We make fittings and hoses for above-ground pools. Our dealers want an automatic cleaner for families: a ladybird-shaped suction cleaner that crawls over the floor and sends the dirt to the pool's own filter.

1. Volume: 50,000 a year.
2. It runs on the filter pump alone, with nothing to plug in or charge. Pumps draw 5 to 7 m³/h. Design at 6 m³/h, where about 0.1 bar of suction reaches the cleaner.
3. It travels at 3 m/min or more at 6 m³/h. It changes course by itself at least every two minutes, turns both ways, and doesn't wind up its hose.
4. It picks up sand, leaves and gravel up to 6 mm.
5. It takes our 38 mm hose, whose soft cuff has a 38.1 mm bore. The first metre of hose and its cuff are sold with it.
6. Without hose it fits our stock carton, 400 x 400 x 350 mm inside. With the first metre of hose it weighs 3 kg at most, so that a child can lift it out.
7. It must not mark a vinyl liner, and must work its way along walls and past ladders.
8. It lives in chlorinated water, sand and full sun for whole seasons. Dropped into the pool, it sinks upright.
9. The owner can replace whatever wears on the floor with a household screwdriver at most, without opening the body. Any trimming for a weak or strong pump is done by hand.
10. Works cost: 30 euros at most, with the first metre of hose.
11. We have a press shop for sheet metal, a machine shop, injection moulding with our own toolroom, hose extrusion, ultrasonic welding and an assembly line. Regular suppliers deliver castings, rubber goods, foam, springs, bearings, fasteners, turned parts, motors and electronics.

**Design reasoning**

**1. What the pool gives and takes**

At 6 m³/h I have 0.1 bar, and sandy water runs through everything. Suction grows with the square of flow, so at 7 m³/h it is 0.1 × (7/6)² = 0.14 bar, my worst case for a jam. I estimate that weight in water and suction under the skirt together press the cleaner down with 4.2 to 7.4 N. The feet must work in that range.

**2. Walking instead of wheels**

A water turbine here turns at about 500 rpm. A 60 mm wheel covers 188 mm a turn, so 3 m/min needs 16 rpm and a 31 to 1 gear train in the dirt. Feet that step a few millimetres a turn need no gears.

So the turbine shaft carries two eccentrics of 2.5 mm throw, half a turn apart. Each rocks an arm through two rollers, 64 mm above the arm's pivot, by asin(2.5/64) = 2.2 degrees each way. Each arm carries a pod with two shoes. When one end of a pod comes down, its shoe folds by 12 degrees and its heel moves 4.5 mm rearward. Two steps a turn make 9 mm, or 4.5 m/min at 500 rpm before slip.

**3. Shoes that fold under a light load**

Two shoes must fold while all four carry. The shoe springs, of 1 mm wire, are wound up to 39 N mm. The heel is 18.5 mm behind its pivot, so a shoe starts to fold at 39/18.5 = 2.1 N. Between 4.2 and 8.4 N in all, two fold. To fold fully each needs 2.2 N, so at my lowest load of 4.2 N they stop short: the springs need a little less preload.

A folding rear shoe asks 2.2 N × 69 mm = 0.15 N m of its arm. The turbine's 0.055 N m gives 0.055/0.0025 = 22 N at an eccentric, or 1.4 N m at the arm.

**4. A nozzle that fits the suction**

About 4 m³/h goes through the nozzle; the rest steers the cleaner or leaks past. A 20 mm bore gives 3.5 m/s. A 15 mm bore would need 6.3 m/s, which takes 0.20 bar, and there is only 0.1. The jet meets the vanes 29 mm behind the shaft: 1000 × 0.0011 × 3.5 × 0.029 = 0.11 N m at stall, and about half when running.

The rotor has six vanes between two discs, 76 mm across. It is two acetal halves welded together, because a one-piece rotor would need six slides between its discs. It runs in open plastic ball bearings with glass balls, which need neither grease nor seals.

**5. Turning beneath the hose**

Both pods share one shaft, so steering them separately needs a clutch in dirty water. Instead, the hose connector is geared to the body. The hose resists twisting, so the body turns under it. Scrubbing the shoes round takes about 7.4 N × 0.6 × 0.09 m = 0.4 N m.

A second turbine drives the connector through 3.9 × 5.6 × 7.8 = 170 to 1. It stalls at 0.0095 N m, and with 59% arriving that is 0.95 N m; I count on 0.6 N m when turning. Its vanes are straight, so it takes a jet from either side equally well.

**6. A clock made of water**

A disc with an open quarter uncovers two ports in turn, one for each direction. An impeller drives it through six stages of 10 to 36 teeth: 3.6⁶ = 2177 to 1, one turn in 180 s at 730 rpm. The ports stand 152 and 208 degrees apart, so the straight runs last about 31 and 59 s, counted from one half-open port to the next, and one doesn't undo the other.

The cost aim decides the train: four identical double gears on two plain pins need one mould for four of its seven gears. The fifth has a longer pinion and a mould of its own, because at 7 m³/h a jammed disc puts about 38 N on the last pair of gears. At 3.1 mm wide their teeth would see some 76 MPa, which is above acetal's yield; they are 6.2 mm wide, which brings this down to 76/2 = 38 MPa. The other wheels are only 2 mm wide, so that the gearbox stays low. The pair before the last carries about 12 N with friction, or 76 × (12/38) × (3.1/2) = 37 MPa.

A screen with 1 mm slots guards this stream. Finer sand passes it, so a plate level with the impeller's disc keeps the stream below away from the gears. It clears the disc's rim by 0.4 mm; beside the post of one pin the gap opens to about 1 mm.

**7. A skirt that lets gravel in**

The keel's underside is 12 mm above the floor, and 7.6 mm with all shoes folded, or 6.1 mm under the plug of its middle screw. Soft hinged wings close the sides. Sprung flaps close front and rear; their lips hang 7 mm up and lift by 18 degrees for leaves and stones. A fixed skirt low enough to hold suction would push gravel ahead of it. The rear flap's spring has three settings, chosen by a thumb lever.

**8. Shell, bumper and balance**

The dome is 3 mm ASA, for the sun; the bodies under it are cheaper ABS. A loose HDPE ring, 300 mm across, rolls along walls and ladders. The antennae are soft TPU, because they reach beyond it. Vents flood the shell, and about 37 cm³ of foam under the crown is there to keep it upright. The dome's screw bosses stand in slots 1.2 mm longer than wide, which point at one centre for each body, so uneven shrinkage doesn't shift them off centre.

**Making**

- Plastic pieces and the foam float: injection moulded. At 50,000 a year the moulds pay, and screw bosses, snaps and bearing seats come free. The walls of dome, bodies and pods are 2.4 to 3 mm, with 0.7 to 1.5 degrees of draft. The openings for screen, shoes and wing hooks, where steel shuts on steel, lean by 3 degrees.
- Arms: glass-filled PP, for stiffness. Gears, turbines and bushes: acetal, which runs in water.
- Arms, wings, shoes, carriers and flaps each serve left and right, or front and rear, from one design.
- Turbine halves and pods: ultrasonic shear joints.
- Eye stems and roller pegs: staked hot.
- Springs: coiled from 316 stainless wire.
- Bought or taken from our own range: hose and cuff, two turbine bearings, four rubber-tyred rollers, stainless pins, one washer and 23 tapping screws. There are no cables.

**Assembly, mostly upside down**

1. Fit eyes and antennae to the head; fit head, float and spots to the dome.
2. Build the connector's gears on the upper middle body and screw it into the dome. Add the steering turbine in its case.
3. Put the timer, screen and main turbine into the lower middle body; close it with two screws.
4. Drop in the bumper ring and trap it with its carrier.
5. Build the lower body with arms, pods and wings. Lower it so that the rollers straddle the eccentrics, and fit five screws and the plug over the middle one.
6. Snap in the flaps and push on the hose.

Shoes pull off. A wing comes off once its plug is pried out. The flaps cover four of the walking unit's screws, so they are sprung out first. Then five screws release the unit, and two more open the turbine and timer.

**Check against the brief**

- Pump range, 5 to 7 m³/h: to be tested. At 7 m³/h a jammed disc puts 38 MPa on the timer's last teeth by calculation, which is below acetal's yield. A jam can last for hours, so creep of the teeth has yet to be worked out.
- Speed: to be tested; 4.5 m/min less slip at 6 m³/h.
- Change of course, and a hose that doesn't wind up: to be tested; the longest straight run is 59 s by calculation.
- Debris: to be tested. The keel just clears 6 mm, but with all shoes folded the flaps' lips sink from 7 to 2.6 mm, and a stone must lift them. If they push it ahead, they need softer springs or higher lips. Whether a stone can wedge in the gaps of 2 to 4 mm round the rotor is to be tested. Fine sand passes the screen and can stall the timer, and then the cleaner no longer changes course. The plate level with the impeller's disc is there to keep it from the gears; whether its gap of 0.4 mm round the disc's rim holds back enough sand, and doesn't let grains brake the disc, has to be tested in sandy water.
- Hose: met. Inside the cuff's 38.1 mm bore the spigot widens from 38.0 to 38.8 mm, and wedges there.
- Carton: met, at about 330 x 300 x 300 mm with antennae, in 400 x 400 x 350 mm.
- Mass: 2.5 kg estimated; to be weighed.
- Liner, walls and ladders: to be tested.
- Seasons in sun and chlorine, and sinking upright: to be tested. Chlorine attacks acetal, so I must first find a grade that suits pool water.
- Wearing pieces: met for the shoes. The plug that frees a wing lies above it, so how well a blade reaches it is to be tested. The pods are welded, so a broken shoe spring costs a pod; the springs' fatigue life is still to be calculated.
- Trimming by hand: to be tested. I expect only about 0.1 N of change in shoe load each way, which may be too little; then the adjuster's pin needs more throw, and a thicker shaft to carry it.
- Cost: not costed; pieces and assembly must be priced against the 30 euros before release. Shared pieces, ABS under the dome, plastic bearings and the lack of seals serve it.

design.py (build123d, millimetres) builds the pieces and their assembly, and ends with product, the parts list, where each made piece names the folder of its shop programs. Part 1 of 3:

FILE: design.py
"""The head looks along -y; +x is its left side."""
import math
from contextlib import contextmanager

from build123d import *


# ---- Moulding and fits
DRAFT, FINE_DRAFT, SHUT_DRAFT = 0.7, 0.55, 3  # the last on windows, where steel shuts on steel
WALL, THIN_WALL = 3, 2.4
WALL_FILLET, THIN_FILLET, ROOT_FILLET = WALL / 2, THIN_WALL / 2, WALL / 4  # inside corners of walls; roots of ribs and bosses
PLAY, GRIP, CATCH_PLAY = 0.25, 0.08, 0.15  # on diameter: running fit, press fit; behind a barb
SCREW_D, PILOT_D, CLEAR_D, BOSS_D, WELL_D = 4.2, 3.3, 4.7, 9.6, 11  # 4.2 tapping screws
SMALL_SCREW_D, SMALL_PILOT_D, SMALL_CLEAR_D = 2.9, 2.3, 3.2
SCREW_LENGTH, LONG_SCREW_LENGTH, SMALL_WASHER = 16, 60, (3.2, 9, 0.8)
CRUSH, WELD_SHEAR, WELD_DEPTH = 0.045, 0.15, 1.4  # a side: crush ribs and tapers; the tongue of an ultrasonic shear joint, and its depth
POD_BOLT_D, POD_BOLT_LENGTH, POD_BOLT_PILOT_D, POD_BOLT_CLEAR_D = 4.8, 19, 4.1, 5.3

# ---- Dome
DOME_R, DOME_Z, DOME_RIM_Z, DOME_DRAFT = 141, 64, 32.6, 1.5
UPPER_WING_CENTRE, UPPER_WING_R = (0, 0, 78), 131.6
LOWER_WING_CENTRE, LOWER_WING_R = (0, -3, 67), 139.1
UPPER_WING_EDGE = [[(0, -28), (6, -28)], [(6, -28), (36, -47.5), (62, -40)], [(101, 50)], [(101, 50), (95, 125)], [(95, 125), (0, 125)]]
LOWER_WING_EDGE = [[(0, -20), (38, -40)], [(38, -40), (86, -55), (131, -24)], [(131, -24), (120, 40)], [(120, 40), (0, 40)]]
BULGE_AZIMUTH, BULGE_ELEVATION, BULGE_HEIGHT, BULGE_SWEEP_R, BULGE_R = 42, 30, 2.8, 113, 19
HOLLOW_EDGE = [[(0, -33), (11, -33)], [(11, -33), (27, 0)], [(27, 0), (41, 76)], [(41, 76), (0, 82.5), (-41, 76)]]
HOLLOW_Z, COLLAR_CROWN, COLLAR_CROWN_R, ABOVE_DOME_Z = 188, (0, 80, 204), 260, 211
VENT_D, VENTS = 3, [(33, -23), (39, -12), (42, 1), (44, 14)]
SLEEVE_D = 50  # round the hose connector
CROWN_VENT_Y, CROWN_VENT_D = 62, 8  # in the floor of the collar, where the sprue is drilled out
DOME_BOSS_LENGTH, BOSS_SOCKET_DEPTH = 50, 1.8
BOSS_SOCKET_SLOT, BOSS_CLEAR_D = 1.2, 5.2  # a socket's length over its width, and the screw's hole in it: room for the scatter of shrinkage
FLOAT_D, FLOAT_HEIGHT, FLOAT_SQUEEZE = 78, 16, 0.8
HEAD_VENTS = [(6, -60), (9, -117)]  # they flood the head
SPOT_D, SPOT_HEIGHT, SPOT_WALL, SPOT_SINK = 34, 5, 1.8, 1.1
SPOTS = [(88, 56.5, UPPER_WING_CENTRE, UPPER_WING_R), (129, 47.5, UPPER_WING_CENTRE, UPPER_WING_R), (107, 24, (0, 0, DOME_Z), DOME_R)]  # azimuth, elevation, sphere
SPOT_WINDOW, SPOT_LEG, SPOT_LEG_WIDTH, SPOT_BARB = (10, 9), 1.0, 7, 0.35

# ---- Head, in its own frame: z is the dome's normal, y runs from chin to brow
HEAD_ELEVATION, HEAD_BASE_R, HEAD_HEIGHT, HEAD_CROWN_Y, HEAD_FULLNESS, HEAD_WALL = 47, 126, 44, 16, 2.2, 2.2
HEAD_EDGE = [(0, -55), (7, -52.5), (19, -42), (30, -27), (38, -7), (41, 15), (37, 34), (24, 48), (0, 54)]
HEAD_SCREWS, HEAD_WINDOW, HEAD_SEAT_R = [(11, -9), (-11, -9)], (CLEAR_D, 5.2), 136.6
HEAD_PILOT_D, HEAD_PILOT_Z, HEAD_PILOT_CONE = 7.6, 13.2, 47  # the head's bosses centre in conical seats on the dome
BROW_VENT_Y, BROW_VENT_D = 39, 2  # air leaves the head at its highest point
EYE_AT, EYE_AZIMUTH, EYE_ELEVATION = (20.5, -98.5, 192.5), 25, 22
EYE_R, EYE_SEAT, EYE_SOCKET_R, EYE_STEM_D, EYE_STEM_END, EYE_GRIP_Z = 16.6, 4.4, 18.8, 3.6, -5, 0.5
EYE_STAKE = (7, 1.6)  # diameter and height of the staked head
ANTENNA_AT, ANTENNA_TIP = (5.5, 33, 43), (56, -176, 297)
ANTENNA_D, ANTENNA_BEND_R, ANTENNA_PEG_D, ANTENNA_PEG = 5.6, 35, 4, 8

# ---- Bumper ring and its carrier
RING_R, RING_Z, RING_TOP_Z, RING_WALL, RING_BORE_R, RING_CORNER = 150, 28.8, 53, 3.4, 135.6, 8
RING_HOOK_WALL, RING_HOOK_Z = 1.8, 37  # an inner lip that rises behind the dome's rim
RING_GROOVES, RING_GROOVE_PITCH, RING_GROOVE_DEPTH, RING_CHAMFER = 5, 2, 0.6, 0.6
CARRIER_Z, CARRIER_TOP_Z, CARRIER_BORE_R, CARRIER_TRACK_R, CARRIER_R = 26, 42, 132, 134.6, 140
TOWER_R, TOWER_Z, TOWER_VENT = 122, 98, (3.6, 4.7, 2)  # the vent: from and to radius, width

# ---- Hose and connector: the spigot widens from 38 mm at its tip, and wedges into a standard 1-1/2 inch pool hose cuff
HOSE_Y, HOSE_AZIMUTH, HOSE_D, HOSE_ROOT_D, HOSE_BORE, HOSE_PITCH = 14, 25, 40, 36.4, 33, 5.5
HOSE_PATH = [(0, 241), (12, 282), (54, 327), (115, 349), (191, 344), (287, 303), (384, 238), (514, 145), (644, 76), (742, 42), (830, 20.5)]
CUFF_D, CUFF_BORE, CUFF_Z, CUFF_SOCKET = 43, 38.1, 178, 6
SPIGOT_D, SPIGOT_TOP_Z, SPIGOT_BORE = 38, 222, 32

# ---- Middle bodies
TRAY_Y, TRAY_HALF, TRAY_SIDE_R, TRAY_CORNER, TRAY_DRAFT, TRAY_FILLET, TRAY_RIB = 12, (88, 96), 300, 28, 1.5, 3, 14
FLOOR_Z, SPLIT_Z, DECK_Z, HUMP_Z, PEDESTAL_Z = 48, 91, 124, 135, 134
CHAMBER_X, CHAMBER_FRONT, CHAMBER_REAR, HUMP_SLOPE = 47.5, -58, 31, 35
NOZZLE_Y, NOZZLE_D, NOZZLE_LIP_Z, NOZZLE_SLANT = 13, 20, 52, 35
OUTLET_D, OUTLET_SHOULDER_Z, OUTLET_SPIGOT_D, OUTLET_TOP_Z = 30.5, 139, 34.6, 152
DOME_SCREWS, LONG_SCREWS, MIDDLE_SCREWS, CASE_SCREWS = [(68, -56), (62, 84)], [(36, -68.5), (43, 66)], [(65, 58)], [(42, 50)]
DOWELS, DOWEL_D, DOWEL_END_Z = [(33, 80)], 4.4, 36
DECK_VENTS, DECK_VENT_D = [(10, -71), (50, -66), (73, -16), (66, 25)], 2
SCREEN_HALF, SCREEN_SILL_Z, SCREEN_INSET, SCREEN_WALL, SCREEN_SLOT, SCREEN_PITCH, SCREEN_ROWS = 35, 57, 4.4, 1.8, 1, 2.2, 14
ARM_SLOT_HALF, ARM_SLOT_FLARE, ARM_SLOT_THROAT_Z = 39.5, 35, 50.2

# ---- Main turbine and arms
TURBINE_Y, TURBINE_R, TURBINE_HALF, TURBINE_SHAFT_D, TURBINE_BORE = -16, 38, 25.5, 17, 10.6
TURBINE_KEY_D, TURBINE_KEY_FLAT, TURBINE_LUG = 12, 4.8, 1.4
VANES, VANE_LINE = 6, [(6, 0), (22, -3.3), (35.3, -9)]  # an arc that cups toward the jet
ECCENTRIC_D, ECCENTRIC_THROW, ECCENTRIC_END = 32, 2.5, 40.3
BEARING_BORE, BEARING_D, BEARING_WIDTH, BEARING_X = 15, 32, 9, 50.7  # plastic ball bearing of size 6002
BEARING_RELIEF = (22, 0.4)  # diameter and depth: the seat's end touches the outer ring only
ROLLER_BORE, ROLLER_D, ROLLER_WIDTH, ROLLER_X, ROLLER_PLAY = 8, 22, 10, 29, 0.2
ROLLER_STAKE, ROLLER_PEG_BORE = (10, 0.7), 4.4  # diameter and height of the staked rim
PIVOT_Z, ARM_X, ARM_THICK, ARM_PIN_D, ARM_PIN_END, ARM_JOURNAL_D, ARM_SQUARE, ARM_END_X = 27, 41, 4, 8, 17, 12.8, 9.4, 71
SQUARE_TAPER, SQUARE_DRAW = 2.5, 0.6  # the bolt draws the pod up the tapered square, and has this much room to do it
ARM_HUB_CORNER, ARM_KNEE_HEIGHT, ARM_LEG_HALF, ARM_STOP = (9, -3), 42, 6, 4  # the stops hold a loose arm within 4 degrees of upright
BUSH_D, BUSH_FLANGE_D, BUSH_X = 17, 21, (45.2, 48.6, 52.9)
SADDLE_HALF, SADDLE_R, SADDLE_DOWEL_X, SADDLE_TAB, CRADLE_X = 29, 4, 10, (19, 26, 13), 11.8

# ---- Lower body, flaps and adjuster
KEEL_X, KEEL_Z, KEEL_FLAT_Y, KEEL_SLOPE_Y, KEEL_END_Y = 52, 12, 42, 60, 107
CENTRE_SCREW_Y, CENTRE_SCREW_Z, CENTRE_PLUG_SQUEEZE, CENTRE_PLUG_TAB = -31, 33, 0.12, (7, 15)
DRAINS, DRAIN_D = [(36, 33)], 5
FLAP_Y, FLAP_Z, FLAP_SLOPE, FLAP_LENGTH, FLAP_TAIL, FLAP_HALF, FLAP_WALL = 96, 29.6, 18, 48, 10.5, 48.4, 1.6
NIB_D, NIB_END_X, NIB_RAMP, ENTRY_X, ENTRY_HEIGHT = 6.4, 51, 0.9, (50.6, 49.5), 9.6  # each nib slides up a ramp in the cheek, and snaps in by 1.1
ARBOR_D, ARBOR_END_X, ARBOR_BEAD, FLAP_LUG_D = 9.6, 37.2, (12.4, 1.6), 11.8
CAM_D, CAM_PIN_D, CAM_THROW, CAM_PIN_END, CAM_STEP = 9.6, 3, 3.2, 8.5, 25  # three settings, 25 degrees apart
KNOB_D, KNOB_PROUD, LEVER_WALL, LEVER_HALF, LEVER_ROOT, LEVER_LENGTH, LEVER_TAB, LEVER_LIFT = 7, 5, 1.4, 2.5, 7.5, 20, 7, 5.5
DETENT_R, DETENT_D, DETENT_DEPTH, DETENT_FLANK = 17, 2.6, 0.55, 35
EAR_ANGLE, EAR_R, BAYONET_HALF, BAYONET_R, BAYONET_Z, BAYONET_TURN = 60, 2, 1.5, 6.4, (-3.25, -4.8), -75
CHEEK_VENT_Y, CHEEK_VENT_Z = 98, 43

# ---- Torsion springs
COIL_OUTSIDE, SHOE_LEG, SHOE_LEG_REST, FLAP_LEG_REST = 6.6, 20, 16, 9.7
SHOE_SPRING_OPEN, SHOE_SPRING_OUT, FLAP_SPRING_X = 28, 6.1, 42.6
SHOE_SPRING, FLAP_SPRING = (1, SHOE_LEG, 4, 1.5, SHOE_SPRING_OPEN), (0.7, 24, 4, 1.3, FLAP_SLOPE)  # wire, leg, coils, pitch, angle between the legs as fitted
SHOE_SPRING_PRELOAD, FLAP_SPRING_PRELOAD = 45, 40  # degrees: under water two shoes fold and four carry the cleaner, and the flaps float on the suction

# ---- Pods, shoes and wings; along a pod from its pivot, up from its pivot, outward from its inner face
POD_X, POD_WIDTH, POD_HALF_LENGTH, POD_TOP, POD_BOTTOM, POD_SEAM = 53.6, 26, 86, 15, -17, 0.6
SHOE_PIVOTS, SHOE_FOLD, SHOE_PEG_D, SHOE_HUB_D, SHOE_HUB_HALF = (-72, 46), 12, 6, 9.6, 10.6
SHOE_LENGTH, SHOE_WIDTH, SHOE_THICK, SHOE_PLUGS, SHOE_PLUG_AT = 24, 20, 5, (4.2, 5.2), (7, 5.5)
STOP_D, STOP_R, LUG_WIDTH = 4, 10.3, 4.4
TREAD_GROOVES, TREAD_GROOVE, TOE_WALL = 3, 1.4, (1.6, 2.8)
POD_VENTS, POD_STEP = [(-72, 9.2), (20, 9.2), (72, 9.2)], 1.2
PLUG_D, PLUG_HEAD_D, PLUG_HEAD, PLUG_BEAD = 13, 16, 5.5, 0.4
PLUG_CAP, PLUG_FINGER, PLUG_SLOT, PLUG_BEAD_BACK = 2, 5, 1.2, 35
WING_Y, WING_HOOK_Y, WING_BAR_D, WING_BAR_OUT, WING_LIFT = -5, 24, 4.2, 2.5, 14
SHELF_TOP, SHELF_HALF, SHELF_OUT, HOOK_WIDTH, HOOK_HEIGHT, HOOK_THROAT = -13, 36, 20, 5, 7.5, 3.4
WING_PEG_Y, WING_PEG_D, WING_PEG_OUT = 41, 3, 4
WING_WALL, WING_RIM_Z, WING_HALF, WING_REACH, WING_BEVEL = 3, 2.5, 56, 55.5, 36
WING_RELIEF, WEAR_LINE = (32, 3.4), (20, 3.5, 0.9)  # length and height of the cut that lifts the inner corners; length, level and height of the line

# ---- Timer gearbox
TIMER_Y, TIMER_MODULE, TIMER_STAGES, PINION_TEETH, WHEEL_TEETH, PINION_SHIFT = 62, 0.6, 6, 10, 36, 0.35
TIMER_PIN_D, TIMER_PIN_LENGTH, TIMER_PIN_Z, TIMER_BORE, TIMER_FIRST_Z, TIMER_RISE, TIMER_FACE = 2, 30, (52, 53), 2.15, 60.5, 2.75, 2
GEARBOX_EDGE, GEARBOX_WALL, GEARBOX_TOP_Z = [(29, -15), (29, 15), (-17, 15), (-29, 3), (-29, -15)], 2, 81
GEARBOX_INLET, GEARBOX_JET_X, GEARBOX_OUTLET, GEARBOX_POSTS = (5, 11, 54.5, 61), -11.5, (10, 20, -11.5, -6.5), [(31, -1)]
GEARBOX_JET = (5.6, 7.6, 55.1, 57.1)  # so small a jet stalls before the last teeth break
IMPELLER_R, IMPELLER_VANES, IMPELLER_Z, IMPELLER_HUB_Z, IMPELLER_DISC_Z, IMPELLER_FILLET = 10.6, 8, 53.6, 57.2, 58.2, 0.5
OUTPUT_D, OUTPUT_SQUARE, DISC_R, DISC_Z, DISC_THICK, DISC_WASHER = 7, 4.6, 27.5, 88.2, 2.2, 1.2
OUTPUT_BORE_DEPTH, OUTPUT_HEADROOM, OUTPUT_RELIEF = 7.8, 0.6, (8.6, 0.5)  # the bore's depth makes the last pair 6.2 wide; the relief over the pinion below: diameter and depth
SAND_GUARD_GAP, SAND_GUARD_THICK, SAND_GUARD_PEG_D, SAND_GUARD_PEGS = 0.4, 1.5, 2.4, [(23, 9), (23, -9), (-20, -8)]  # the gap is round the impeller's disc

# ---- Steering
STEER_Y, STEER_CASE_R, STEER_R, STEER_RING_R, STEER_VANES, STEER_Z, STEER_HEIGHT = 67, 35, 31, 17.5, 24, 103.5, 6
STEER_MODULE, STEER_AXLE_D, STEER_AXLE_LENGTH, STEER_AXLE_Z = 0.7, 3, 30, 92.6
PORT_R, PORT_BEARING, PORT_WIDTH, PORT_LENGTHS, PORT_RISE, PORT_WALL = 20.5, -14, 12, (9, 11), 40, 1.6  # unequal and unevenly spaced, so that no turn or run undoes the last
COMB_SLOTS, COMB_PITCH, COMB_DEPTH = 9, 6, 16
DRIVE_TEETH, DRIVE_GEAR_Z, DRIVE_GEAR_FACE, SPINDLE_BEARING = 39, 111, 6, 45
IDLER_MODULE, IDLER_TEETH, CONE_MODULE, CONE_TEETH, CONE_SPREAD = 1, 56, 1.25, 78, 0.1
SPINDLE_GEAR_Z, TOP_GEAR_Z, TOP_FACE = 134, 141.2, 6
SPINDLE_D, SPINDLE_FLATS, SPINDLE_END_Z, CONE_BUSH_D = 6.4, 5, 115.5, 39.6
IDLER_PIN_D, IDLER_PIN_LENGTH, IDLER_PIN_GRIP, IDLER_PEG = 4, 24, 0.06, 8
BACKLASH = 0.18  # of the module


def sin(degrees):
    return math.sin(math.radians(degrees))


def cos(degrees):
    return math.cos(math.radians(degrees))


def tan(degrees):
    return math.tan(math.radians(degrees))


def polar(r, degrees):
    return Vector(r * cos(degrees), r * sin(degrees))


def bearing_of(start, end):
    """The direction from one point of the plan to another, in degrees."""
    return math.degrees(math.atan2(end.Y - start.Y, end.X - start.X))


def outward(azimuth, elevation):
    """A unit vector; the azimuth counts from straight ahead toward the left side."""
    return Vector(sin(azimuth) * cos(elevation), -cos(azimuth) * cos(elevation), sin(elevation))


def lean(height, draft=DRAFT):
    return abs(height) * tan(draft)


def pairs(points):
    return [(side * x, y) for x, y in points for side in (1, -1)]


# ---- Sizes that follow from the ones above
SIDES = (1, -1)
CEILING_Z, FLANGE_Z, TRAY_FLOOR_Z = DECK_Z - WALL, FLOOR_Z - WALL, FLOOR_Z + WALL
ARM_LENGTH, ROLLER_SPREAD = SPLIT_Z - PIVOT_Z, (ECCENTRIC_D + ROLLER_D) / 2 + ROLLER_PLAY
ARM_SWING = math.degrees(math.asin(ECCENTRIC_THROW / ARM_LENGTH))
FOOT_TOP = COIL_OUTSIDE * cos(SHOE_SPRING_OPEN - SHOE_FOLD) + SHOE_LEG * sin(SHOE_SPRING_OPEN - SHOE_FOLD)
SHOE_PIVOT_Z = (SHOE_LENGTH - 1) * sin(SHOE_FOLD) + (FOOT_TOP + THIN_WALL + SHOE_THICK) * cos(SHOE_FOLD)
SHOE_MIDDLE, POD_OUTER_X = THIN_WALL + 0.3 + SHOE_HUB_HALF, POD_X + POD_WIDTH + THIN_WALL
WING_AXIS = Vector(POD_OUTER_X + WING_BAR_OUT, WING_Y, PIVOT_Z + SHELF_TOP - lean(WING_BAR_OUT) + WING_BAR_D / 2)
WING_DROP = WING_AXIS.Z - WING_RIM_Z - lean(WING_REACH)
CAM_Y, CAM_Z = FLAP_Y - FLAP_LEG_REST - CAM_THROW, FLAP_Z + COIL_OUTSIDE + CAM_PIN_D / 2
SADDLE_BORE = ARM_PIN_D - 2 * lean(ARM_X - SADDLE_HALF, FINE_DRAFT) + PLAY
SEAT_X, SEAT_R = (BEARING_X - 0.35, BEARING_X + BEARING_WIDTH + 0.35), BEARING_D / 2 + 0.1
TIMER_CENTRES = TIMER_MODULE * (PINION_TEETH + WHEEL_TEETH) / 2
OUTPUT_Z = TIMER_PIN_Z[0] + TIMER_PIN_LENGTH - OUTPUT_BORE_DEPTH
HOSE_AT, STEER_AT = Vector(0, HOSE_Y), Vector(0, STEER_Y)
SPINDLE_AT = STEER_AT + polar(STEER_MODULE * (PINION_TEETH + DRIVE_TEETH) / 2, SPINDLE_BEARING)
IDLER_REACH, IDLER_GAP, SPINDLE_REACH = CONE_MODULE * (PINION_TEETH + CONE_TEETH) / 2 + CONE_SPREAD, IDLER_MODULE * (PINION_TEETH + IDLER_TEETH) / 2, (SPINDLE_AT - HOSE_AT).length
IDLER_AT = HOSE_AT + polar(IDLER_REACH, bearing_of(HOSE_AT, SPINDLE_AT) - math.degrees(math.acos((IDLER_REACH**2 + SPINDLE_REACH**2 - IDLER_GAP**2) / (2 * IDLER_REACH * SPINDLE_REACH))))
IDLER_PIN_Z = TOP_GEAR_Z + TOP_FACE - IDLER_PIN_LENGTH
TOWERS = [polar(TOWER_R, angle) for angle in range(0, 360, 90)]
HEAD_NORMAL = outward(0, HEAD_ELEVATION)
HEAD = Plane(Vector(0, 0, DOME_Z) + HEAD_NORMAL * HEAD_BASE_R, x_dir=(1, 0, 0), z_dir=HEAD_NORMAL)
EYE_TILT = HEAD_NORMAL.get_angle(outward(EYE_AZIMUTH, EYE_ELEVATION))


# ---- Sketches
def oblong(x0, x1, y0, y1, corner=0):
    with BuildSketch() as sketch:
        with Locations(((x0 + x1) / 2, (y0 + y1) / 2)):
            Rectangle(abs(x1 - x0), abs(y1 - y0))
        if corner:
            fillet(sketch.vertices(), corner)
    return sketch.sketch


def slot_of(centres, width):
    with BuildSketch() as sketch:
        SlotCenterToCenter(centres, width)
    return sketch.sketch


def figure(*points, corner=0, grow=0):
    with BuildSketch() as sketch:
        with BuildLine():
            Polyline(*points, close=True)
        make_face()
        if corner:
            fillet(sketch.vertices(), corner)
        if grow:
            offset(amount=grow, kind=Kind.INTERSECTION)
    return sketch.sketch


def symmetric(runs, corner=0, grow=0):
    """An outline from its left half: two points make a line, three an arc, one an arc that runs on smoothly. A run may cross the middle."""
    with BuildSketch() as sketch:
        with BuildLine():
            for run in runs:
                if len(run) == 1:
                    curve = TangentArc(curve @ 1, run[0], tangent=curve % 1)
                else:
                    curve = (Line if len(run) == 2 else ThreePointArc)(*run)
                if (curve @ 1).X > -1:
                    mirror(curve, about=Plane.YZ)
        make_face()
        if corner:
            fillet([v for v in sketch.vertices() if abs(v.X) > 1], corner)
        if grow:
            offset(amount=grow)
    return sketch.sketch


def involute(module, teeth, shift):
    """A spur gear of 20 degrees, with a tooth on +x."""
    pitch = module * teeth / 2
    base, root, tip = pitch * cos(20), pitch - module * (1.25 - shift), pitch + module * (1 + shift)
    half_tooth = (math.pi / 2 + 2 * shift * tan(20) - BACKLASH / 2) / teeth + tan(20) - math.radians(20)
    start = max(base, root)
    flank = [(r, math.degrees(half_tooth - math.tan(math.acos(base / r)) + math.acos(base / r))) for r in (start, 0.6 * start + 0.4 * tip, tip)]
    foot, step = flank[0][1], 360 / teeth
    edges = []
    for at in (k * step for k in range(teeth)):
        for side in SIDES:
            edges.append(Edge.make_three_point_arc(*(polar(r, at + side * a) for r, a in flank)))
            if root < start:
                edges.append(Edge.make_line(polar(root, at + side * foot), polar(start, at + side * foot)))
        edges.append(Edge.make_line(polar(tip, at - flank[2][1]), polar(tip, at + flank[2][1])))
        edges.append(Edge.make_line(polar(root, at + foot), polar(root, at + step - foot)))
    with BuildSketch() as sketch:
        make_face(edges)
    return sketch.sketch


# ---- Features; each works on the part being built, at the current locations
def drafted(sketch, z0, z1, mode=Mode.ADD, draft=DRAFT):
    """The sketch at z0, narrowing toward z1."""
    solid = extrude(sketch, amount=abs(z1 - z0), dir=(0, 0, 1), taper=draft, mode=Mode.PRIVATE)
    add(Pos(0, 0, z0) * (solid if z1 > z0 else solid.mirror(Plane.XY)), mode=mode)


def post(d, z0, z1, mode=Mode.ADD, draft=DRAFT):
    """A round of diameter d at z0, narrowing toward z1."""
    radii = (d / 2, d / 2 - lean(z1 - z0, draft))
    with Locations((0, 0, (z0 + z1) / 2)):
        if draft:
            Cone(*(radii if z1 > z0 else radii[::-1]), abs(z1 - z0), mode=mode)
        else:
            Cylinder(d / 2, abs(z1 - z0), mode=mode)


def hole(d, z0, z1):
    post(d, z0, z1, Mode.SUBTRACT, draft=0)


def pilot(z0, z1, d=PILOT_D, mode=Mode.SUBTRACT):
    """The cored hole of a tapping screw, with a lead-in at z0."""
    post(d + 0.1, z0, z1, mode, FINE_DRAFT)
    post(d + 1, z0, z0 + math.copysign(0.6, z1 - z0), mode, draft=45)


def pin_seat(d, z0, z1):
    """A steel pin stands on z0 and is gripped over 5 mm; the rest of the hole leads it in."""
    hole(d - GRIP / 2, z0, z0 + 5)
    post(d + 2 * lean(z1 - z0 - 5, FINE_DRAFT) + 0.04, z1, z0 + 5, Mode.SUBTRACT, FINE_DRAFT)


def boss_socket(z):
    """A slot along x for one of the dome's bosses, whose end stands on z. The slots of a set point at one centre, which stays put however the pieces shrink."""
    d, top = BOSS_D - 2 * lean(DOME_BOSS_LENGTH, FINE_DRAFT) + PLAY, z + BOSS_SOCKET_DEPTH
    drafted(slot_of(BOSS_SOCKET_SLOT, d), z, top, Mode.SUBTRACT, draft=0)
    drafted(slot_of(BOSS_SOCKET_SLOT, d + 1.6), top, top - 0.9, Mode.SUBTRACT, draft=45)
    hole(BOSS_CLEAR_D, z - WALL, z)


def turned(*points, mode=Mode.ADD):
    """A profile of (radius, z) points, revolved about z."""
    add(revolve(Plane.XZ * figure(*points), Axis.Z, mode=Mode.PRIVATE), mode=mode)


def across(sketch, x0, x1, mode=Mode.ADD):
    """A sketch of (y, z) points, extruded along x."""
    add(extrude(Plane.YZ.offset(x0) * sketch, amount=x1 - x0, dir=(1, 0, 0), mode=Mode.PRIVATE), mode=mode)


def gear(module, teeth, shift, z0, z1):
    drafted(involute(module, teeth, shift), z0, z1, draft=0)


def stem_for(head, d, bore=0):
    """The length of stem, d across, that is staked into a head of that diameter and height."""
    return head[1] * (head[0] ** 2 - bore**2) / (d**2 - bore**2)


def rib(start, end, z0, z1, thick=2):
    """A straight rib between two points of the plan, rooted at z0."""
    start, end = Vector(start), Vector(end)
    with Locations(Pos(start) * Rot(0, 0, bearing_of(start, end))):
        drafted(oblong(0, (end - start).length, -thick / 2, thick / 2), z0, z1, draft=FINE_DRAFT)


def inside_corners(builder):
    """The edges of the part being built at which two faces meet in a notch, each under its middle."""
    sides = {}
    for face in builder.faces():
        for edge in face.edges():
            sides.setdefault(edge, []).append((face.normal_at(edge @ 0.5), edge % 0.5))
    return {tuple(round(v, 2) for v in edge @ 0.5): edge for edge, faces in sides.items() if faces[0][0].cross(faces[-1][0]).dot(faces[0][1]) < -0.1}


def blend(builder, r, where):
    """Fillets the inside corners whose middle is where(x, y, z), but for the short ones across the ends of ribs."""
    fillet([edge for middle, edge in inside_corners(builder).items() if where(*middle) and edge.length > 3.5 * r], r)


@contextmanager
def blended(builder, r):
    """Fillets the inside corners that the features within it make."""
    before = inside_corners(builder) if builder.part else {}
    yield
    blend(builder, r, lambda *middle: middle not in before)


def near(x, y, places, reach):
    return any((Vector(x, y) - Vector(at)).length < reach for at in places)


def sideways(x=0, y=0, z=0, side=1):
    """The place of a piece whose own z lies along x (side = -1: along -x) and whose own y is up."""
    return Plane((x, y, z), x_dir=(0, side, 0), z_dir=(side, 0, 0)).location


# ---- Dome and trim
def ball(centre, r):
    return Pos(centre) * Rot(0, 0, 90) * Solid.make_sphere(r)


def spot_seats():
    """The flat under each spot: z points out of the dome, x is level."""
    normals = [(outward(side * azimuth, elevation), centre, r) for azimuth, elevation, centre, r in SPOTS for side in SIDES]
    return [Plane(Vector(centre) + n * (r - SPOT_SINK), x_dir=Vector(0, 0, 1).cross(n), z_dir=n) for n, centre, r in normals]


def head_screw_seats():
    return [Plane(HEAD.from_local_coords((x, y, HEAD_SEAT_R - HEAD_BASE_R)), x_dir=HEAD.x_dir, z_dir=HEAD.z_dir) for x, y in HEAD_SCREWS]


def wing_case(edge, centre, r, inset):
    """One raised layer of the wing cases: a second sphere, kept inside an outline."""
    with BuildPart() as layer:
        drafted(symmetric(edge, grow=-inset), DOME_Z + 40, DOME_Z + 160, draft=1)
        add(ball(centre, r - inset), mode=Mode.INTERSECT)
    return layer.part


def bulge(inset):
    """The long swelling on each shoulder, along x."""
    with BuildPart() as swelling:
        with BuildSketch(Plane.XY.rotated((0, 40, 0))):
            with Locations(Pos(BULGE_SWEEP_R - BULGE_R, 0) * Rot(0, 0, 180)):
                Circle(BULGE_R - inset)
        revolve(axis=Axis.Y.reverse(), revolution_arc=75)
    return Rot(0, -BULGE_ELEVATION, 0) * Pos(DOME_R + BULGE_HEIGHT - BULGE_SWEEP_R, 0, 0) * swelling.part


def dome_form(inset):
    """The dome's outer shape, or with an inset the room in it."""
    r = DOME_R - inset
    shoulder = Vector(0, DOME_Z) + polar(r, DOME_DRAFT)
    rim = (shoulder.X + lean(shoulder.Y - DOME_RIM_Z, DOME_DRAFT), DOME_RIM_Z)
    with BuildPart() as form:
        with BuildSketch(Plane.YZ):
            with BuildLine():
                Polyline((0, DOME_Z + r), (0, DOME_RIM_Z), rim, shoulder)
                RadiusArc(shoulder, (0, DOME_Z + r), -r)
            make_face()
        revolve(axis=Axis.Z)
        add(wing_case(UPPER_WING_EDGE, UPPER_WING_CENTRE, UPPER_WING_R, inset))
        with Locations(*(Pos(0, 0, DOME_Z) * Rot(0, 0, side * BULGE_AZIMUTH - 90) for side in SIDES)):
            add(bulge(inset))
        with Locations(*spot_seats()):
            post(SPOT_D + 24, -THIN_WALL * bool(inset), 5, Mode.SUBTRACT, draft=0)
    return form.part


def hollow_edge(grow):
    return symmetric(HOLLOW_EDGE, corner=6, grow=grow)


def under_crown(x, y, z):
    return z > HOLLOW_Z and y > HOLLOW_EDGE[0][0][1] and math.dist((x, y, z), UPPER_WING_CENTRE) < UPPER_WING_R - WALL / 2


def at_dome_boss(x, y, z):
    inside = z < HOLLOW_Z - WALL and math.dist((x, y, z), (0, 0, DOME_Z)) < DOME_R - 1
    return near(x, y, TOWERS, BOSS_D) or (inside and near(x, y, [*pairs(DOME_SCREWS), IDLER_AT], BOSS_D / 2 + 0.5))


def make_dome(drilled=True):
    under_z = HOLLOW_Z - WALL
    with BuildPart() as collar:
        drafted(hollow_edge(WALL + lean(40, 1)), HOLLOW_Z - 24, COLLAR_CROWN[2] + 1, draft=1)
        add(ball(Vector(COLLAR_CROWN) - Vector(0, 0, COLLAR_CROWN_R), COLLAR_CROWN_R), mode=Mode.INTERSECT)
    with BuildPart() as room:
        add(dome_form(WALL))
        drafted(hollow_edge(lean(40, 1)), HOLLOW_Z - 28, under_z, draft=1)
        drafted(hollow_edge(WALL), ABOVE_DOME_Z, under_z, Mode.SUBTRACT, draft=1)
        with Locations(HEAD):  # flat for the head's screws
            post(60, HEAD_SEAT_R - HEAD_BASE_R, 20, Mode.SUBTRACT, draft=0)
        with Locations(HOSE_AT):  # sleeve that keeps the cone gear down
            post(SLEEVE_D + 2 * WALL, HOLLOW_Z, TOP_GEAR_Z + TOP_FACE + 0.5, Mode.SUBTRACT)
        with Locations(IDLER_AT):  # cross-shaped peg that keeps the idler and its pin down
            with PolarLocations(0, 2, angular_range=180):
                drafted(oblong(-IDLER_PEG / 2, IDLER_PEG / 2, -THIN_WALL / 2, THIN_WALL / 2), HOLLOW_Z + 5, TOP_GEAR_Z + TOP_FACE + 0.4, Mode.SUBTRACT, FINE_DRAFT)
        for at in pairs(DOME_SCREWS):
            with Locations(at):
                post(BOSS_D, PEDESTAL_Z + DOME_BOSS_LENGTH, PEDESTAL_Z, Mode.SUBTRACT, FINE_DRAFT)
        with Locations(*TOWERS):  # bosses for the ring carrier, each tied to the wall
            post(BOSS_D, TOWER_Z + DOME_BOSS_LENGTH, TOWER_Z, Mode.SUBTRACT, FINE_DRAFT)
        with PolarLocations(TOWER_R, len(TOWERS)):
            drafted(oblong(0, 20, -1.1, 1.1), TOWER_Z + 40, TOWER_Z + 2, Mode.SUBTRACT, FINE_DRAFT)
    with BuildPart() as tower_cores:  # their ends follow the wall
        with Locations(*TOWERS):
            pilot(TOWER_Z, TOWER_Z + DOME_BOSS_LENGTH, mode=Mode.ADD)
        add(ball((0, 0, DOME_Z), DOME_R - WALL), mode=Mode.INTERSECT)
    with BuildPart() as dome:
        add(dome_form(0))
        add(wing_case(LOWER_WING_EDGE, LOWER_WING_CENTRE, LOWER_WING_R, 0) - [seat * Solid.make_cylinder(SPOT_D / 2 + 12, 5) for seat in spot_seats()])
        add(collar.part)
        drafted(hollow_edge(0), ABOVE_DOME_Z, HOLLOW_Z, Mode.SUBTRACT, draft=1)
        add(room.part, mode=Mode.SUBTRACT)
        blend(dome, WALL_FILLET, lambda x, y, z: z in (HOLLOW_Z, under_z))  # both sides of the collar's floor
        blend(dome, WALL_FILLET, under_crown)  # the collar's sides
        blend(dome, ROOT_FILLET, at_dome_boss)  # roots of the bosses and the peg
        with Locations(HOSE_AT):
            post(SLEEVE_D, HOLLOW_Z, TOP_GEAR_Z, Mode.SUBTRACT)
        with Locations(*pairs(VENTS)):
            post(VENT_D + 0.2, ABOVE_DOME_Z, HOLLOW_Z, Mode.SUBTRACT)
        with Locations(*pairs(HEAD_VENTS)):
            hole(VENT_D, DOME_Z, ABOVE_DOME_Z)
        with Locations(*spot_seats()):
            Box(*SPOT_WINDOW, 10, mode=Mode.SUBTRACT)
        with Locations(*head_screw_seats()):
            Box(*HEAD_WINDOW, 12, mode=Mode.SUBTRACT)
        with Locations(HEAD):
            with Locations(*HEAD_SCREWS):
                post(HEAD_PILOT_D + 2 * lean(4, HEAD_PILOT_CONE), HEAD_PILOT_Z + 4, HEAD_PILOT_Z, Mode.SUBTRACT, HEAD_PILOT_CONE)
        if drilled:
            with Locations((0, CROWN_VENT_Y)):
                hole(CROWN_VENT_D, under_z, HOLLOW_Z)
        for at in map(Vector, pairs(DOME_SCREWS)):
            with Locations(at):  # cored up to the wall
                pilot(PEDESTAL_Z, DOME_Z + math.sqrt((DOME_R - WALL) ** 2 - (at.length + 1) ** 2))
        add(tower_cores.part, mode=Mode.SUBTRACT)
    return dome.part


def make_float():  # closed-cell foam round the dome's sleeve, so that the cleaner sinks upright
    with BuildPart() as foam:
        post(FLOAT_D, 0, -FLOAT_HEIGHT, draft=1.5)
        fillet(foam.faces().sort_by(Axis.Z)[0].edges(), 3)
        post(SLEEVE_D + 2 * WALL - FLOAT_SQUEEZE, 0, -FLOAT_HEIGHT, Mode.SUBTRACT)
        post(SLEEVE_D + 2 * (WALL + WALL_FILLET), 0, -WALL, Mode.SUBTRACT, draft=45)  # leads it on, and clears the sleeve's fillet
    return foam.part


def make_spot():
    r, leg_x = SPOT_D / 2, SPOT_WINDOW[0] / 2 - 0.05
    catch = -THIN_WALL - CATCH_PLAY
    with BuildPart() as spot:
        for inset, mode in ((0, Mode.ADD), (SPOT_WALL, Mode.SUBTRACT)):
            with BuildSketch(Plane.XZ):
                with BuildLine():
                    Polyline((0, SPOT_HEIGHT - inset), (0, 0), (r - inset, 0), (r - inset - 0.2, SPOT_HEIGHT - 1 - inset))
                    TangentArc((0, SPOT_HEIGHT - inset), (r - inset - 0.2, SPOT_HEIGHT - 1 - inset), tangent=(1, 0))
                make_face()
            revolve(axis=Axis.Z, mode=mode)
        fillet(spot.edges().filter_by(GeomType.CIRCLE).filter_by_position(Axis.Z, SPOT_HEIGHT - 1.05, SPOT_HEIGHT - 0.95).sort_by(SortBy.LENGTH)[-1], 2.4)
        with BuildPart() as legs:  # two snap legs
            with PolarLocations(0, 2):
                drafted(oblong(leg_x - SPOT_LEG - 0.1, leg_x + SPOT_BARB + 0.13, -SPOT_LEG_WIDTH / 2, SPOT_LEG_WIDTH / 2), SPOT_HEIGHT - 1, catch - 2)
            for side in SIDES:
                neck = figure((side * leg_x, 0), (side * 8, 0), (side * 8, catch), (side * leg_x, catch))
                lead_in = figure((side * (leg_x + 0.6), catch - 0.2), (side * 8, catch - 3), (side * (leg_x - 0.6), catch - 3))
                for cut in (neck, lead_in):
                    extrude(Plane.XZ * cut, amount=SPOT_LEG_WIDTH, both=True, mode=Mode.SUBTRACT)
    return spot.part


def eye_place(side):
    """An eye's frame: z is the head's pull, and it looks out between its z and its -y."""
    look = outward(side * EYE_AZIMUTH, EYE_ELEVATION)
    return Plane((side * EYE_AT[0], *EYE_AT[1:]), x_dir=HEAD_NORMAL.cross(look), z_dir=HEAD_NORMAL).location


def thimble(r, depth):
    """A half ball on a skirt that widens downward."""
    shoulder = polar(r, 3)
    with BuildPart() as form:
        with BuildSketch(Plane.YZ):
            with BuildLine():
                Polyline((0, r), (0, -depth), (shoulder.X + lean(depth + shoulder.Y, 3), -depth), shoulder)
                RadiusArc(shoulder, (0, r), -r)
            make_face()
        revolve(axis=Axis.Z)
    return form.part


def eye_seat(inset):
    """The dish that an eye sits in, in the eye's frame."""
    r = math.sqrt(EYE_R**2 - EYE_SEAT**2) + 0.3 + inset / 2
    with BuildPart() as dish:
        post(2 * r, 0, 25, draft=-38)
        if not inset:  # under the eye's rim
            fillet(dish.faces().sort_by(Axis.Z)[0].edges(), HEAD_WALL / 4)
    return Rot(EYE_TILT, 0, 0) * Pos(0, 0, EYE_SEAT - inset) * dish.part


def eye_socket(inset):
    """The swelling round an eye, or with an inset the room in it, which ends with a fillet behind the dish."""
    with BuildPart() as socket:
        add(thimble(EYE_SOCKET_R - inset, 30))
        if inset:
            back = Plane(Rot(EYE_TILT, 0, 0) * Pos(0, 0, EYE_SEAT - inset))
            split(bisect_by=back, keep=Keep.BOTTOM)
            fillet(socket.faces().filter_by(back).edges(), HEAD_WALL / 2)
    return socket.part


def head_form(inset):
    """The head's outer shape, or with an inset the room in it: shield-shaped sections up to the crown."""
    crown = Vector(0, HEAD_CROWN_Y)
    spokes = [Vector(p) - crown for p in HEAD_EDGE + [(-x, y) for x, y in HEAD_EDGE[-2:0:-1]]]
    spokes = [s - s.normalized() * inset for s in spokes[len(HEAD_EDGE) - 1:] + spokes[:len(HEAD_EDGE) - 1]]
    with BuildPart() as form:
        for angle in (0, 13, 26, 39, 52, 64, 75, 84):
            rise = sin(angle) ** (2 / HEAD_FULLNESS)
            with BuildSketch(Plane.XY.offset((HEAD_HEIGHT - inset) * rise)):
                with BuildLine():
                    Spline(*(crown + s * (cos(angle) ** (2 / HEAD_FULLNESS) * (1 - 0.03 * rise)) for s in spokes), periodic=True)
                make_face()
        loft()
        eyes = [HEAD.location.inverse() * eye_place(side) for side in SIDES]
        with Locations(*eyes):
            add(eye_socket(inset))
        with Locations(*eyes):
            add(eye_seat(inset), mode=Mode.SUBTRACT)
    return form.part


def make_head():
    eyes = [HEAD.location.inverse() * eye_place(side) for side in SIDES]
    roots = [(side * ANTENNA_AT[0], *ANTENNA_AT[1:]) for side in SIDES]
    with BuildPart() as room:
        add(head_form(HEAD_WALL))
        with Locations(*HEAD_SCREWS):
            post(BOSS_D - 0.4, HEAD_HEIGHT, 0, Mode.SUBTRACT, FINE_DRAFT)
        with Locations(*eyes):
            post(EYE_STEM_D + 4.6, 10, EYE_STEM_END, Mode.SUBTRACT)
        with Locations(*roots):
            post(ANTENNA_PEG_D + 4, 5, -ANTENNA_PEG, Mode.SUBTRACT)
    with BuildPart() as head:
        add(head_form(0))
        with Locations(*roots):
            post(ANTENNA_D + 3, -6, 0, draft=5)
        add(room.part, mode=Mode.SUBTRACT)
        blend(head, HEAD_WALL / 4, lambda x, y, z: near(x, y, [tuple(eye.position)[:2] for eye in eyes], BOSS_D / 2))  # roots of the eyes' bosses
        add(Pos(0, 0, -HEAD_BASE_R) * Rot(90, 0, 0) * Solid.make_sphere(DOME_R), mode=Mode.SUBTRACT)
        with Locations(*HEAD_SCREWS):
            turned((0, HEAD_PILOT_Z), (HEAD_PILOT_D / 2 - 0.05, HEAD_PILOT_Z), (HEAD_PILOT_D / 2 + 0.3, HEAD_PILOT_Z + 0.35), (HEAD_PILOT_D / 2 + 0.3, HEAD_PILOT_Z + 3), (0, HEAD_PILOT_Z + 3))
            post(PILOT_D + 0.4, 0, HEAD_HEIGHT - 6, Mode.SUBTRACT, FINE_DRAFT)
        with Locations((0, BROW_VENT_Y)):
            hole(BROW_VENT_D, HEAD_HEIGHT / 2, HEAD_HEIGHT)
        with Locations(*eyes):
            post(EYE_STEM_D + PLAY + 0.1, EYE_GRIP_Z, EYE_STEM_END, Mode.SUBTRACT, FINE_DRAFT)
            post(EYE_STEM_D + 0.8, 10, EYE_GRIP_Z, Mode.SUBTRACT, draft=2)
        with Locations(*roots):
            post(ANTENNA_PEG_D + 2 * lean(ANTENNA_PEG), 0, -ANTENNA_PEG, Mode.SUBTRACT)
            post(ANTENNA_D + 1.6, 3, 0, Mode.SUBTRACT, draft=5)
    return head.part


def make_eye(staked=True):
    """Its stem passes through the head and is staked hot behind it."""
    with BuildPart() as eye:
        Sphere(EYE_R, rotation=(0, 0, 90))
        add(thimble(EYE_R - HEAD_WALL, 20), mode=Mode.SUBTRACT)
        split(bisect_by=Plane(Rot(EYE_TILT, 0, 0) * Pos(0, 0, EYE_SEAT)), keep=Keep.TOP)
        post(EYE_STEM_D + 2 * lean(EYE_R - 1 - EYE_STEM_END, FINE_DRAFT), EYE_R - 1, EYE_STEM_END, draft=FINE_DRAFT)  # stem
        if staked:
            post(EYE_STAKE[0], EYE_STEM_END, EYE_STEM_END - EYE_STAKE[1], draft=0)
        else:
            post(EYE_STEM_D, EYE_STEM_END, EYE_STEM_END - stem_for(EYE_STAKE, EYE_STEM_D), draft=FINE_DRAFT)
    return eye.part


def antenna_place(side):
    """An antenna's frame: z is its peg, and it bends toward its x."""
    root = HEAD.from_local_coords((side * ANTENNA_AT[0], *ANTENNA_AT[1:]))
    reach = Vector(side * ANTENNA_TIP[0], *ANTENNA_TIP[1:]) - root
    return Plane(root, x_dir=reach - HEAD_NORMAL * reach.dot(HEAD_NORMAL), z_dir=HEAD_NORMAL)


def make_antenna():
    tip = antenna_place(1).to_local_coords(Vector(ANTENNA_TIP))
    bend = math.degrees(math.atan2(tip.X, tip.Z - 8))
    peg_r = ANTENNA_PEG_D / 2
    with BuildPart() as antenna:
        with BuildLine(Plane.XZ):
            knee = JernArc((0, 0), (0, 1), ANTENNA_BEND_R, -bend)
            rod = PolarLine(knee @ 1, tip.length - knee.length - ANTENNA_D / 2, 90 - bend)
        with BuildSketch():
            Circle(ANTENNA_D / 2)
        sweep()
        fillet(antenna.faces().filter_by(GeomType.PLANE).sort_by(Axis.Z)[-1].edges(), ANTENNA_D / 2 - 0.6)
        turned((0, 0), (peg_r + lean(ANTENNA_PEG), 0), (peg_r, -ANTENNA_PEG), (peg_r + 0.6, -ANTENNA_PEG), (peg_r - 0.6, -ANTENNA_PEG - 4), (0, -ANTENNA_PEG - 4))  # barbed peg
    return antenna.part


def make_bumper_ring():
    """A channel that lies on the carrier's ledge and hooks behind the dome's rim."""
    inner_r, flange_z, hook_r = RING_R - RING_WALL, DOME_RIM_Z - 1, RING_BORE_R + RING_HOOK_WALL
    with BuildPart() as ring:
        with BuildSketch(Plane.XZ) as section:
            add(figure((RING_BORE_R, RING_Z), (RING_R, RING_Z), (RING_R, RING_TOP_Z), (inner_r + lean(21), RING_TOP_Z), (inner_r, flange_z),
                       (hook_r + 0.1, flange_z), (hook_r, RING_HOOK_Z - 0.5), (hook_r - 0.5, RING_HOOK_Z), (RING_BORE_R + 0.6, RING_HOOK_Z), (RING_BORE_R + 0.1, RING_HOOK_Z - 0.5)))
            fillet(section.vertices().sort_by_distance((RING_R, RING_Z))[0], RING_CORNER)
            fillet(section.vertices().sort_by_distance((inner_r, flange_z))[0], RING_CORNER - RING_WALL)
            chamfer(section.vertices().group_by(Axis.Y)[-1], RING_CHAMFER)
            chamfer(section.vertices().sort_by_distance((RING_BORE_R, RING_Z))[0], RING_CHAMFER)  # clears the fillet of the carrier's track
            with Locations(*((RING_R, RING_TOP_Z - RING_GROOVE_PITCH * (k + 1)) for k in range(RING_GROOVES))):
                RegularPolygon(RING_GROOVE_DEPTH, 4, mode=Mode.SUBTRACT)
        revolve(axis=Axis.Z)
    return ring.part


def make_ring_carrier():
    flange_z = RING_Z - 0.15
    tower_d, (vent_in, vent_out, vent) = WELL_D + 1 + 2 * THIN_WALL, TOWER_VENT
    with BuildPart() as carrier:
        with blended(carrier, ROOT_FILLET):
            turned((CARRIER_BORE_R, CARRIER_Z), (CARRIER_R, CARRIER_Z), (CARRIER_R, flange_z), (CARRIER_TRACK_R, flange_z),
                   (CARRIER_TRACK_R - lean(14), CARRIER_TOP_Z), (CARRIER_BORE_R + lean(16), CARRIER_TOP_Z))
        with PolarLocations(TOWER_R, len(TOWERS)):
            drafted(oblong(-10, CARRIER_TRACK_R - TOWER_R + 2, -10, 10, 9.9), CARRIER_Z, flange_z, draft=0)
            drafted(oblong(0, CARRIER_BORE_R - TOWER_R + 1, -10, 10), CARRIER_Z, flange_z, draft=0)
            with blended(carrier, ROOT_FILLET):
                post(tower_d, CARRIER_Z, TOWER_Z + BOSS_SOCKET_DEPTH, draft=1)
            drafted(oblong(0, CARRIER_BORE_R - TOWER_R + 1.5, -1.2, 1.2), CARRIER_Z, CARRIER_TOP_Z - 1)
            post(tower_d - 2 * THIN_WALL, CARRIER_Z, TOWER_Z - WALL, Mode.SUBTRACT, draft=1)
            boss_socket(TOWER_Z)
            for end, floor in ((vent_out, TOWER_Z - WALL), (tower_d, TOWER_Z - 1)):  # air leaves the well past the screw's head
                drafted(oblong(-end, -vent_in, -vent / 2, vent / 2), TOWER_Z + BOSS_SOCKET_DEPTH, floor, Mode.SUBTRACT)
    return carrier.part


def make_hose():
    start = Vector(0, 0, HOSE_PATH[0][1])
    path = Edge.make_spline([Vector(s, 0, z) - start for s, z in HOSE_PATH], tangents=[(0, 0, 1), (cos(11), 0, -sin(11))], scale=False)
    ribs = int(path.length / HOSE_PITCH)
    profile = ((0, HOSE_ROOT_D), (0.21, HOSE_D - 0.9), (0.5, HOSE_D), (0.79, HOSE_D - 0.9))

    def circles(stations):
        return [Wire.make_circle(d / 2, Plane(path @ at, x_dir=(0, 1, 0), z_dir=path % at)) for at, d in stations]

    outside = circles([((k + f) / ribs, d) for k in range(ribs) for f, d in profile] + [(1, HOSE_ROOT_D)])
    inside = circles([(k / 50, HOSE_BORE) for k in range(51)])
    with BuildPart() as hose:
        skins = [face for wires in (outside, inside) for face in Shell.make_loft(wires, ruled=True).faces()]
        add(Solid(Shell([*skins, *(Face(outside[k], [inside[k]]) for k in (0, -1))])), clean=False)
    return hose.part

def spigot_r(z):
    return SPIGOT_D / 2 + (SPIGOT_TOP_Z - z) * tan(FINE_DRAFT)


def make_hose_cuff():
    """As pushed home: the spigot stretches the soft, straight bore by 0.7 at its mouth."""
    top = HOSE_PATH[0][1] - CUFF_Z
    socket, tight = top - CUFF_SOCKET, SPIGOT_TOP_Z - CUFF_Z - (CUFF_BORE + GRIP - SPIGOT_D) / 2 / tan(FINE_DRAFT)
    with BuildPart() as cuff:
        turned((spigot_r(CUFF_Z) + 0.6, 0), (CUFF_D / 2 - 0.5, 0), (CUFF_D / 2, 0.5), (CUFF_D / 2, top - 0.8), (CUFF_D / 2 - 0.8, top), (HOSE_BORE / 2, top),
               (HOSE_BORE / 2, socket), (CUFF_BORE / 2, socket), (CUFF_BORE / 2, tight), (spigot_r(CUFF_Z + 1) - GRIP / 2, 1))
    return cuff.part


# ---- Pods, shoes and wings. A pod's z points outward, its y up, its x to the rear
def pod_edge(inset):
    r = (POD_TOP - POD_BOTTOM) / 2
    with BuildSketch() as sketch:
        with Locations((0, POD_TOP - r)):
            SlotOverall(2 * (POD_HALF_LENGTH - inset), 2 * (r - inset))
    return sketch.sketch


def shoe_pivots():
    return [(along, SHOE_PIVOT_Z - PIVOT_Z) for along in SHOE_PIVOTS]


def shoe_openings():
    with BuildPart() as openings:
        with Locations(*shoe_pivots()):
            drafted(oblong(-8, SHOE_LENGTH + 4, -25, -4), POD_WIDTH, THIN_WALL, draft=SHUT_DRAFT)
    return openings.part


def pod_band(outer, inner):
    """A strip along the pod's rim, between two insets."""
    with BuildSketch() as sketch:
        add(pod_edge(outer))
        add(pod_edge(inner), mode=Mode.SUBTRACT)
    return sketch.sketch


def make_left_pod():
    socket_end, boss = ARM_END_X + SQUARE_DRAW - POD_X, ARM_SQUARE / 2 + WALL + 0.4
    socket = ARM_SQUARE / 2 - lean(SQUARE_DRAW, SQUARE_TAPER) - CRUSH
    stop = polar(STOP_R, 90 - SHOE_FOLD - math.degrees(math.asin((STOP_D + LUG_WIDTH) / 2 / STOP_R)))
    roof, foot, heel = POD_TOP + PIVOT_Z - SHOE_PIVOT_Z - 1, 0.03 - FOOT_TOP - lean(SHOE_MIDDLE - THIN_WALL, FINE_DRAFT), SHOE_LENGTH - 0.4
    with BuildPart() as pod:
        drafted(pod_edge(0), POD_WIDTH, 0)
        fillet(pod.faces().sort_by(Axis.Z)[0].edges(), 2)
        with blended(pod, THIN_FILLET):
            drafted(pod_edge(THIN_WALL), POD_WIDTH, THIN_WALL, Mode.SUBTRACT)
        add(shoe_openings(), mode=Mode.SUBTRACT)
        with blended(pod, THIN_FILLET / 2):
            with Locations(*shoe_pivots()):  # for each shoe a stop for its lug, a wall that its heel folds onto and a ledge for its spring
                with Locations(stop):
                    post(STOP_D + 2 * lean(SHOE_MIDDLE - THIN_WALL), THIN_WALL, SHOE_MIDDLE + 1.5)
                rib(stop + Vector(0.6, 0), (stop.X + 0.6, roof), THIN_WALL, SHOE_MIDDLE + 1.5)
                drafted(oblong(heel - THIN_WALL, heel, foot, roof), THIN_WALL, POD_WIDTH - 0.2, draft=FINE_DRAFT)
                drafted(oblong(SHOE_LEG_REST - 1.1, SHOE_LEG_REST + 1.1, COIL_OUTSIDE - lean(17), roof), THIN_WALL, POD_WIDTH - 0.2)
            drafted(oblong(-boss, boss, -boss, boss, 2), THIN_WALL, socket_end + THIN_WALL, draft=SQUARE_TAPER)  # tapered socket for the arm's square
            rib((0, POD_BOTTOM + 1), (0, POD_TOP - 1), THIN_WALL, socket_end)
        with Locations(*shoe_pivots()):  # the carrier runs close to the floor, so its peg and the end of its heel wall have no fillet
            drafted(oblong(heel - THIN_WALL - 1, heel + 1, foot - 1, foot), THIN_WALL, THIN_WALL + 1, Mode.SUBTRACT, -FINE_DRAFT)
            post(SHOE_PEG_D, THIN_WALL, POD_WIDTH - 0.2, draft=FINE_DRAFT)
            post(SHOE_PEG_D - 3, 0, POD_WIDTH - 3, Mode.SUBTRACT, FINE_DRAFT)
        drafted(oblong(-socket, socket, -socket, socket), 0, socket_end, Mode.SUBTRACT, SQUARE_TAPER)
        mouth = socket + 0.6
        drafted(oblong(-mouth, mouth, -mouth, mouth), 0, 0.8, Mode.SUBTRACT, draft=45)
        hole(POD_BOLT_CLEAR_D, socket_end, socket_end + THIN_WALL)
        drafted(pod_band(POD_STEP, THIN_WALL + 0.2), POD_WIDTH, POD_WIDTH - WELD_DEPTH - 0.2, Mode.SUBTRACT, draft=0)  # step for the cover's tongue
        with Locations(*POD_VENTS):  # air leaves here
            hole(VENT_D, 0, THIN_WALL)
    return pod.part


def make_right_pod():
    with BuildPart() as pod:
        mirror(make_left_pod(), about=Plane.XY)
    return pod.part


def hook_windows():
    """The steel that forms the inside of each hook reaches through the cover."""
    with BuildPart() as windows:
        with Locations(*((WING_Y - TURBINE_Y + side * WING_HOOK_Y, SHELF_TOP) for side in SIDES)):
            drafted(oblong(-HOOK_WIDTH / 2 - 1.3, HOOK_WIDTH / 2 + 1.3, -0.7, HOOK_HEIGHT + 1.3), -1, THIN_WALL + WING_BAR_OUT + WING_BAR_D / 2 + 0.3, draft=SHUT_DRAFT)
    return windows.part


def make_left_pod_cover():
    middle, hook_z, lip_z = WING_Y - TURBINE_Y, THIN_WALL + WING_BAR_OUT + WING_BAR_D / 2 + 0.3, THIN_WALL + HOOK_THROAT
    hook = [(-1, hook_z), (WING_BAR_D + 0.05, hook_z), (WING_BAR_D + 0.05, lip_z), (WING_BAR_D + 0.9, lip_z), (HOOK_HEIGHT, hook_z), (HOOK_HEIGHT, hook_z + 1.6), (HOOK_HEIGHT - 1.2, hook_z + 2.8), (-1, hook_z + 2.8)]
    with BuildPart() as cover:
        drafted(pod_edge(0), 0, THIN_WALL, draft=0)
        fillet(cover.faces().sort_by(Axis.Z)[-1].edges(), 1)
        chamfer(cover.faces().sort_by(Axis.Z)[0].edges(), POD_SEAM)  # the seam round the pod
        drafted(pod_band(POD_STEP - WELD_SHEAR, THIN_WALL - 0.1), 0, -WELD_DEPTH, draft=0)  # tongue of the shear joint
        with Locations(*shoe_pivots()):  # sockets for the pod's pegs, which also keep the springs on
            post(SHOE_PEG_D + 2.6, 0, -1.8, draft=0)
            with PolarLocations(0, 6):
                drafted(oblong(2, COIL_OUTSIDE + 0.2, -0.6, 0.6), 0, -1.8, draft=0)
            hole(SHOE_PEG_D - 0.3, -1.8, 0)
            drafted(oblong(10, 11.2, -13, -8), 0, -1.8, draft=0)  # keeps the spring's leg on the carrier
        drafted(oblong(middle - SHELF_HALF, middle + SHELF_HALF, SHELF_TOP - THIN_WALL, SHELF_TOP), THIN_WALL, THIN_WALL + SHELF_OUT)
        add(hook_windows(), mode=Mode.SUBTRACT)
        with Locations(*((middle + side * WING_HOOK_Y, SHELF_TOP) for side in SIDES)):  # the wing's soft bar snaps under their lips
            across(figure(*hook), -HOOK_WIDTH / 2, HOOK_WIDTH / 2)
        with Locations(*((middle + side * WING_PEG_Y, SHELF_TOP + WING_BAR_D + WING_PEG_D / 2) for side in SIDES)):  # they keep the wing's corners down
            post(WING_PEG_D, THIN_WALL, THIN_WALL + WING_PEG_OUT, draft=2)
        hole(PLUG_D, 0, THIN_WALL)
    return cover.part


def make_right_pod_cover():
    with BuildPart() as cover:
        mirror(make_left_pod_cover(), about=Plane.XY)
    return cover.part


def make_pod_plug():
    """Two fingers hang from its cap and snap behind the cover; a blade goes under the cap beside either one."""
    r, catch, roof = PLUG_D / 2 - 0.04, -THIN_WALL - 0.05, PLUG_HEAD - PLUG_CAP
    crest, end, notch = catch - PLUG_BEAD / tan(PLUG_BEAD_BACK), catch - 2.4, PLUG_FINGER / 2 + PLUG_SLOT
    with BuildPart() as beads:
        turned((r - 0.8, catch), (r, catch), (r + PLUG_BEAD, crest), (r + PLUG_BEAD, crest - 0.2), (r - 0.3, end), (r - 0.8, end))
        drafted(oblong(-PLUG_D, PLUG_D, -notch + 0.2, notch - 0.2), 0, end, Mode.INTERSECT, draft=0)
    with BuildPart() as pry_notches:
        drafted(oblong(-PLUG_HEAD_D, PLUG_HEAD_D, -notch, notch), 0, roof, draft=0)
        hole(2 * r, 0, roof)
    with BuildPart() as plug:
        turned((0, PLUG_HEAD), (PLUG_HEAD_D / 2 - 1, PLUG_HEAD), (PLUG_HEAD_D / 2 - 0.1, PLUG_HEAD - 1), (PLUG_HEAD_D / 2, 0), (r, 0), (r, catch), (r - 0.3, end), (r - 1.2, end), (r - 1.35, roof), (0, roof))
        add(beads.part)
        add(pry_notches.part, mode=Mode.SUBTRACT)
        for side in SIDES:
            drafted(oblong(-PLUG_HEAD_D, PLUG_HEAD_D, side * PLUG_FINGER / 2, side * notch), end, roof, Mode.SUBTRACT, draft=0)
    return plug.part


def shoe_plugs():
    """Diameter and sideways place of a shoe's two unequal plugs."""
    return [(d, side * SHOE_PLUG_AT[1]) for d, side in zip(SHOE_PLUGS, SIDES)]
